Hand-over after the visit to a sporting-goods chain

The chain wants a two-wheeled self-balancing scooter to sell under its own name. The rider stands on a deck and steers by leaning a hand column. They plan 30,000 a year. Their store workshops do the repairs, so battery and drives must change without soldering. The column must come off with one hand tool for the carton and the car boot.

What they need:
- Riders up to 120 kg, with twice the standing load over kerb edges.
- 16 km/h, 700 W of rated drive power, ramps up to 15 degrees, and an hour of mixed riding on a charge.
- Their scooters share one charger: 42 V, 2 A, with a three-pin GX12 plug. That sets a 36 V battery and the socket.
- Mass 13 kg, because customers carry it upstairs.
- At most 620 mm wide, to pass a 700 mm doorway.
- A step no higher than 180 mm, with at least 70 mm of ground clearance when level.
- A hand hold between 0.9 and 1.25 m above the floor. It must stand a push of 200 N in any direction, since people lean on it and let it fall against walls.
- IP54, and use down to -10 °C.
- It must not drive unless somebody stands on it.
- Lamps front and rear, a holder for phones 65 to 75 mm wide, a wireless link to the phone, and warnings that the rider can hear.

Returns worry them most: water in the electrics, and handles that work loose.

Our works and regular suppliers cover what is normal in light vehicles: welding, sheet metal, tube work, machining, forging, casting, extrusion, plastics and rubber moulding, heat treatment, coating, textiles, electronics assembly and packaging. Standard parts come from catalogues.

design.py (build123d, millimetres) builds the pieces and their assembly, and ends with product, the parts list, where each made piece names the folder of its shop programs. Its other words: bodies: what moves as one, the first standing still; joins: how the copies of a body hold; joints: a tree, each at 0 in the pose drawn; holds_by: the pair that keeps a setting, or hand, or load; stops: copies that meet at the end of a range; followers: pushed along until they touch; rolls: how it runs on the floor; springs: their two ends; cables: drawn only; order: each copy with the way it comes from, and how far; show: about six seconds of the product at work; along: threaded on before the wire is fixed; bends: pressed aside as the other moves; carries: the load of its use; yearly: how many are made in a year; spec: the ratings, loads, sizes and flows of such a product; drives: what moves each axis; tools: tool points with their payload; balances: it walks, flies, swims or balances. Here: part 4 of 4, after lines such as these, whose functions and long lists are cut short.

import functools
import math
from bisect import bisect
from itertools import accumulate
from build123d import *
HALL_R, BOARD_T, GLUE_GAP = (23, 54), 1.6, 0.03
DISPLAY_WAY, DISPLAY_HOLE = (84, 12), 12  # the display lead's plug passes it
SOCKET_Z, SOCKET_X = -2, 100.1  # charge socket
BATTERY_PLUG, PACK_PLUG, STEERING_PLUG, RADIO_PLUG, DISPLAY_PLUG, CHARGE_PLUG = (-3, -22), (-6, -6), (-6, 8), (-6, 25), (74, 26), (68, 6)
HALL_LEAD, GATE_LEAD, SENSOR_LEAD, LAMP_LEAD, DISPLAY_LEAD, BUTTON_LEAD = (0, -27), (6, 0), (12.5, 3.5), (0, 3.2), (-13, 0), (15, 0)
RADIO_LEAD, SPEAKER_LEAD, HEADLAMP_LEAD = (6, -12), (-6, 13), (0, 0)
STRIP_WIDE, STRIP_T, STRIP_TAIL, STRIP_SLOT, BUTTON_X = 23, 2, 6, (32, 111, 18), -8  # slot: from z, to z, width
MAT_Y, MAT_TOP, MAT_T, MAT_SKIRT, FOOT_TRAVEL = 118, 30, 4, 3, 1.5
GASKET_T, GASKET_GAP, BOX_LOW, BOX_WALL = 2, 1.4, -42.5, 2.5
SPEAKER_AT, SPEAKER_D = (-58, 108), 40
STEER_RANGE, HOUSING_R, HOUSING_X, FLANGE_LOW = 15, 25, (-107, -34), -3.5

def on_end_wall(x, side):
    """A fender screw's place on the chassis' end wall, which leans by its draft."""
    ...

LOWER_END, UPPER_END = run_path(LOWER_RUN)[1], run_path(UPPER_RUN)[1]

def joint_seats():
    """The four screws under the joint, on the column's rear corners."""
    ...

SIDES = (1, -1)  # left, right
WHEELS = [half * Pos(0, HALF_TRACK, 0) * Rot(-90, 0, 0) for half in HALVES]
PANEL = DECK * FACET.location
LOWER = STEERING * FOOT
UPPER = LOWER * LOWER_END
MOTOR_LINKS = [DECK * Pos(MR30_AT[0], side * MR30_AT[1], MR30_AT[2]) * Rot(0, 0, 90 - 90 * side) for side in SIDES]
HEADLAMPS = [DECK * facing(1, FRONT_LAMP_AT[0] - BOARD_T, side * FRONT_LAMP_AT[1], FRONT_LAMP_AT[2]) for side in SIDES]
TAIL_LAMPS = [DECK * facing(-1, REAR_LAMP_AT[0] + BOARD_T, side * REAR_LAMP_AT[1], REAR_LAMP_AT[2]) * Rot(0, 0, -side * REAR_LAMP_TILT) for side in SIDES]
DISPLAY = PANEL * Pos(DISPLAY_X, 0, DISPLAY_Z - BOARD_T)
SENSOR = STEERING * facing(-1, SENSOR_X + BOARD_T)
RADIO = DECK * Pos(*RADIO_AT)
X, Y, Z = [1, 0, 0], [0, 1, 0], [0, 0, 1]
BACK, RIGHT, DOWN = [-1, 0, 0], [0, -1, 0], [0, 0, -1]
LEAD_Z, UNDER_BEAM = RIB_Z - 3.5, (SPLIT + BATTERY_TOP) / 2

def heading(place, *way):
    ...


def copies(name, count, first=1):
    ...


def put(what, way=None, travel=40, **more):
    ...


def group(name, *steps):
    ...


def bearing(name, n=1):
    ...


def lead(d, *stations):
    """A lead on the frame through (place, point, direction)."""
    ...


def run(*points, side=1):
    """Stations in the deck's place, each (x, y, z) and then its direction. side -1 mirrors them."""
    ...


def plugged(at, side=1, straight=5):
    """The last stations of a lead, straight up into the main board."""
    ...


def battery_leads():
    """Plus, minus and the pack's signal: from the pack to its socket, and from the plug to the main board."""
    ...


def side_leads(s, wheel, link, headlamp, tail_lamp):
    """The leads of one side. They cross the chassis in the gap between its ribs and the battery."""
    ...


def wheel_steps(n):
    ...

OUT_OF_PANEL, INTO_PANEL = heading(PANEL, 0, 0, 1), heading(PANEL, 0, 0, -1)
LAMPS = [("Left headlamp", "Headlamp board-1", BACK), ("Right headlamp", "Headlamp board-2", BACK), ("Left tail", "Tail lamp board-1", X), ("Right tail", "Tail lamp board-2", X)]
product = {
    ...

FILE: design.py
    # Rails: 36 V, 25 A and 40 A peak from the battery through its XT60I plug, 2.5 mm2 wires and a 40 A fuse on the main board. Two step-down
    # converters make 12 V 1 A (gate drivers, lamps) and 5 V 1 A (Hall latches, light gates, radio board); from that comes 3.3 V 0.15 A
    # (controller, inertial sensor, display, steering encoder). Each lamp has its resistor on the main board, so a shorted lead leaves the rail standing.
    # Each motor hangs on a bridge of six 80 V MOSFETs by three 1.5 mm2 wires (11 A rms rated, 28 A rms at peak torque) and an MR30 plug; its Hall board has a five-core lead.
    # Both pass the hollow axle, and get their plugs after that. Each phase has a shunt; at 50 A a comparator opens the bridge through the timer's break input.
    # A motor gives its peak torque from rest and 350 W at full speed; in between, the controller holds the battery's current to 40 A. The motors brake into the battery.
    # The pack's protection board warns of heat or an empty cell on the plug's signal pin; the controller then tilts back and stops before the pack cuts out.
    # The four light gates have three-core leads, the steering encoder a five-core one whose frames carry a check sum and the field's strength.
    # The drives stop when the rider steps off. The radio board plays music and the controller's warnings on the loudspeaker, by a five-core lead.
    # That lead has a seven-pole plug at the main board, so that it can't be swapped with the steering lead or a Hall lead.
    # The power button hangs on the display board: it starts the 12 V rail, and at the next press the controller lets that drop.
    # The charge socket takes 42 V, 2 A to the main board, and through a fuse and a diode to the battery. The charger's voltage wakes the
    # controller, which shows the charge and keeps both bridges off.
    # The cores of a lead are drawn as one cable, and the small plugs at the boards only as their sockets
    "cables": [
        *[cable for side in zip(SIDES, WHEELS, MOTOR_LINKS, HEADLAMPS, TAIL_LAMPS) for cable in side_leads(*side)],
        *battery_leads(),
        lead(2.5, *run((SOCKET_X - 10, 0, SOCKET_Z, *BACK), (76, -1, -13, -1, 0.3, -0.2)), *plugged(CHARGE_PLUG, straight=10)),
        lead(2, (SENSOR, (*SENSOR_LEAD, BOARD_T + 2), Y), *run((-26, -5, 2, 0.3, 1, 0), (-22.6, 2, -9, *DOWN), (-17, 5, UNDER_BEAM, 1, 0.3, -0.1)), *plugged(STEERING_PLUG)),
        lead(2, (RADIO, (*RADIO_LEAD, BOARD_T), Z), *run((-56, 62, -22, -1, 1, 0), (-76, 100, -23, *Y), (-54, 124, -23, *X), (-30, 100, -23, *RIGHT), (-29, 46, -21, *RIGHT),
                                                         (-20, 33, UNDER_BEAM, 1, -0.5, 0), (-14, 30, UNDER_BEAM, 1, -0.5, 0)), *plugged(RADIO_PLUG)),  # with a loop, so that it is plugged in before the box goes on
        *[lead(1.1, *run((SPEAKER_AT[0] + d, SPEAKER_AT[1] - 12, BOX_LOW + 7, *Z), (-60 + d, 88, -26, *RIGHT)), (RADIO, (SPEAKER_LEAD[0] + d, SPEAKER_LEAD[1], BOARD_T), DOWN)) for d in (0.65, -0.65)],
        lead(2.5, (DISPLAY, (*DISPLAY_LEAD, 0), DOWN), *run((55, -8, 44, -1, 0, -0.4), (22, 0, 34, 0, 1, -0.2), (60, 12, 32, *X), (*DISPLAY_WAY, 20, *DOWN), (*DISPLAY_WAY, -2, *DOWN),  # its loop lets the panel be plugged in outside
                                                            ((DISPLAY_WAY[0] + DISPLAY_PLUG[0]) / 2, (DISPLAY_WAY[1] + DISPLAY_PLUG[1]) / 2, -11, -0.62, 0.79, 0)), *plugged(DISPLAY_PLUG, straight=8)),
        lead(1.4, (PANEL, (BUTTON_X, 0, STRIP_T - 23), DOWN), (PANEL, (BUTTON_X - 12, 0, -33), BACK), (DISPLAY, (*BUTTON_LEAD, -15), Z), (DISPLAY, (*BUTTON_LEAD, 0), Z)),
    ],
    "order": [
        *wheel_steps(1), *wheel_steps(2),
        group("shaft", put("Steering shaft-1"), put(bearing("Rear"), BACK, 60)),
        group("steering unit", put("Steering housing-1"), put("Steering seal-1", BACK), put("Rocker-1", DOWN, 50), put("@shaft", BACK, 90), put("Circlip-1", BACK, 45), put(bearing("Front"), X),
              put("Magnet holder-1", X), put("Steering magnet-1", X), put("Sensor board-1", X), put(copies("Sensor screw", 2), X), put("Housing seal-1", BACK, 60)),
        *[group(f"gate {n}", put(f"Gate board-{n}"), put(f"Light gate-{n}", Z, 15)) for n in range(1, 5)],
        *[group(lens, put(f"{lens} lens-1"), put(board, way, 15)) for lens, board, way in LAMPS],
        group("panel", put("Panel strip-1"), put(["Power switch-1", "Power button-1"], OUT_OF_PANEL, 30), put("Switch nut-1", INTO_PANEL, 30), put("Display board-1", INTO_PANEL), put(copies("Display screw", 2), INTO_PANEL)),
        group("shell", put("Deck shell-1"), put("@Left tail", DOWN), put("@Right tail", DOWN)),
        group("chin", put("Chin-1"), put("@Left headlamp", Z, 30), put("@Right headlamp", Z, 30)),
        group("pack", put("Battery-1"), put(copies("Foam pad", 4), Z, 20), put("Battery tape-1", Z, 20), put(["Battery socket-1", "Battery plug-1"], Z, 20)),
        group("box", put("Underside box-1"), put("Speaker-1", Z), put("Radio board-1", Z), put(copies("Radio screw", 2), Z), put("Gasket-1", Z, 20), put(copies("Screw O-ring", 10), Z, 10)),
        *[group(f"{hand} grip", put(f"{hand} grip core-1"), put(f"{hand} grip-1", Z, 60)) for hand in ("Left", "Right")],  # the foam is moulded round its core
        *[group(f"clamp {n}", put(f"Axle clamp-{n}"), put(f"Slot seal-{n}", out, 15)) for n, out in enumerate((Y, RIGHT), 1)],
        group("ball", put("Ball stud-1"), put("Clamp nut-1", DOWN, 35)),
        group("cradle", put("Cradle-1"), put(copies("Jaw", 2), Z, 30), put(copies("Jaw spring", 2), Z, 25), put("Cradle lid-1", Z, 25)),
        group("handlebar", put("Yoke-1"), put("@ball", Z), put("@cradle", Z), put("@Left grip", X, 90), put("@Right grip", X, 90), put(copies("Grip screw", 4), BACK, 30)),
        group("column", put("Lower column-1"), put("Splice-1", heading(UPPER, 0, 0, 1), 90),  # its screws place the splice, and the upper tube is glued on until it meets the lower
              *[put([f"Joint screw-{n}", f"Joint screw-{n + 2}"], heading(UPPER * seat.location, 0, 0, 1), 20) for n, seat in enumerate(joint_seats()[:2], 1)],
              put("Upper column-1", heading(UPPER, 0, 0, 1), 90), put("@handlebar", heading(UPPER * UPPER_END, 0, 0, 1), 60), put(copies("Yoke screw", 2), heading(UPPER * UPPER_END, -1, 0, 0), 20)),
        put("Chassis-1"), put(copies("Axle dowel", 2), DOWN),
        {"put": ["Charge socket-1"], "path": [[-15, 0, 0], [0, 0, -30]]},
        put(copies("Steering spring", 2), DOWN), put(copies("Tappet", 2), DOWN), put(copies("Shoulder screw", 2), DOWN), put("@steering unit", DOWN, 60), put(copies("Housing screw", 4), DOWN),
        put(copies("Thermal pad", 2), DOWN), put("Main board-1", DOWN), put(copies("Board screw", 6), DOWN),
        *[put(f"@gate {n}", DOWN) for n in range(1, 5)], put(copies("Gate screw", 8), DOWN),

        put("Display grommet-1", Z, 15), put("@shell", Z, 70), put("@panel", OUT_OF_PANEL), put(copies("Lamp grommet", 4), DOWN, 20),
        put(copies("Dome", 4), Z, 20), put(copies("Foot plate", 2), Z), put(copies("Plate screw", 8), Z), put(["Left mat-1", "Right mat-1"], Z),
        *[step for n, out in enumerate((Y, RIGHT), 1) for step in (put(f"Fender-{n}", out), put(copies("Fender screw", 4, 4 * n - 3), heading(on_end_wall(0, out[1]), 0, 0, 1), 20))],
        put("@wheel 1", DOWN, 160), put("@wheel 2", DOWN, 160), put("@clamp 1", DOWN), put("@clamp 2", DOWN), put(copies("Clamp screw", 8), DOWN),
        *[put([f"Motor socket-{n}", f"Motor plug-{n}"], DOWN) for n in (1, 2)],
        put("@pack", DOWN, 50), put(copies("Battery strap", 2), DOWN), put(copies("Strap screw", 4), DOWN),
        put("@box", DOWN, 50), put(copies("Box screw", 8), DOWN), put("@chin", DOWN), put(copies("Chin screw", 2), DOWN), put("Charge flap-1", X),
        put("Column socket-1", BACK, 50), put("Cross screw-1", DOWN, 50), put("Nose cover-1", BACK, 50),
        put("@column", heading(LOWER, 0, 0, 1), 60), put(copies("Foot screw", 2), heading(LOWER, -1, 0, 0), 25),
    ],
    "show": [
        {"move": {"power": 1.5}, "seconds": 0.3}, {"move": {"power": 0}, "light": True, "seconds": 0.3},
        {"move": {"left foot": FOOT_TRAVEL, "right foot": FOOT_TRAVEL}, "seconds": 0.4},
        {"move": {"roll": 800}, "seconds": 1.6},
        {"move": {"steering": -STEER_RANGE, "left wheel": 180, "right wheel": 540}, "seconds": 1.2},
        {"move": {"steering": STEER_RANGE, "left wheel": 540, "right wheel": 180}, "seconds": 1.4},
        {"move": {"steering": 0, "roll": 0}, "seconds": 1.4},
    ],
}
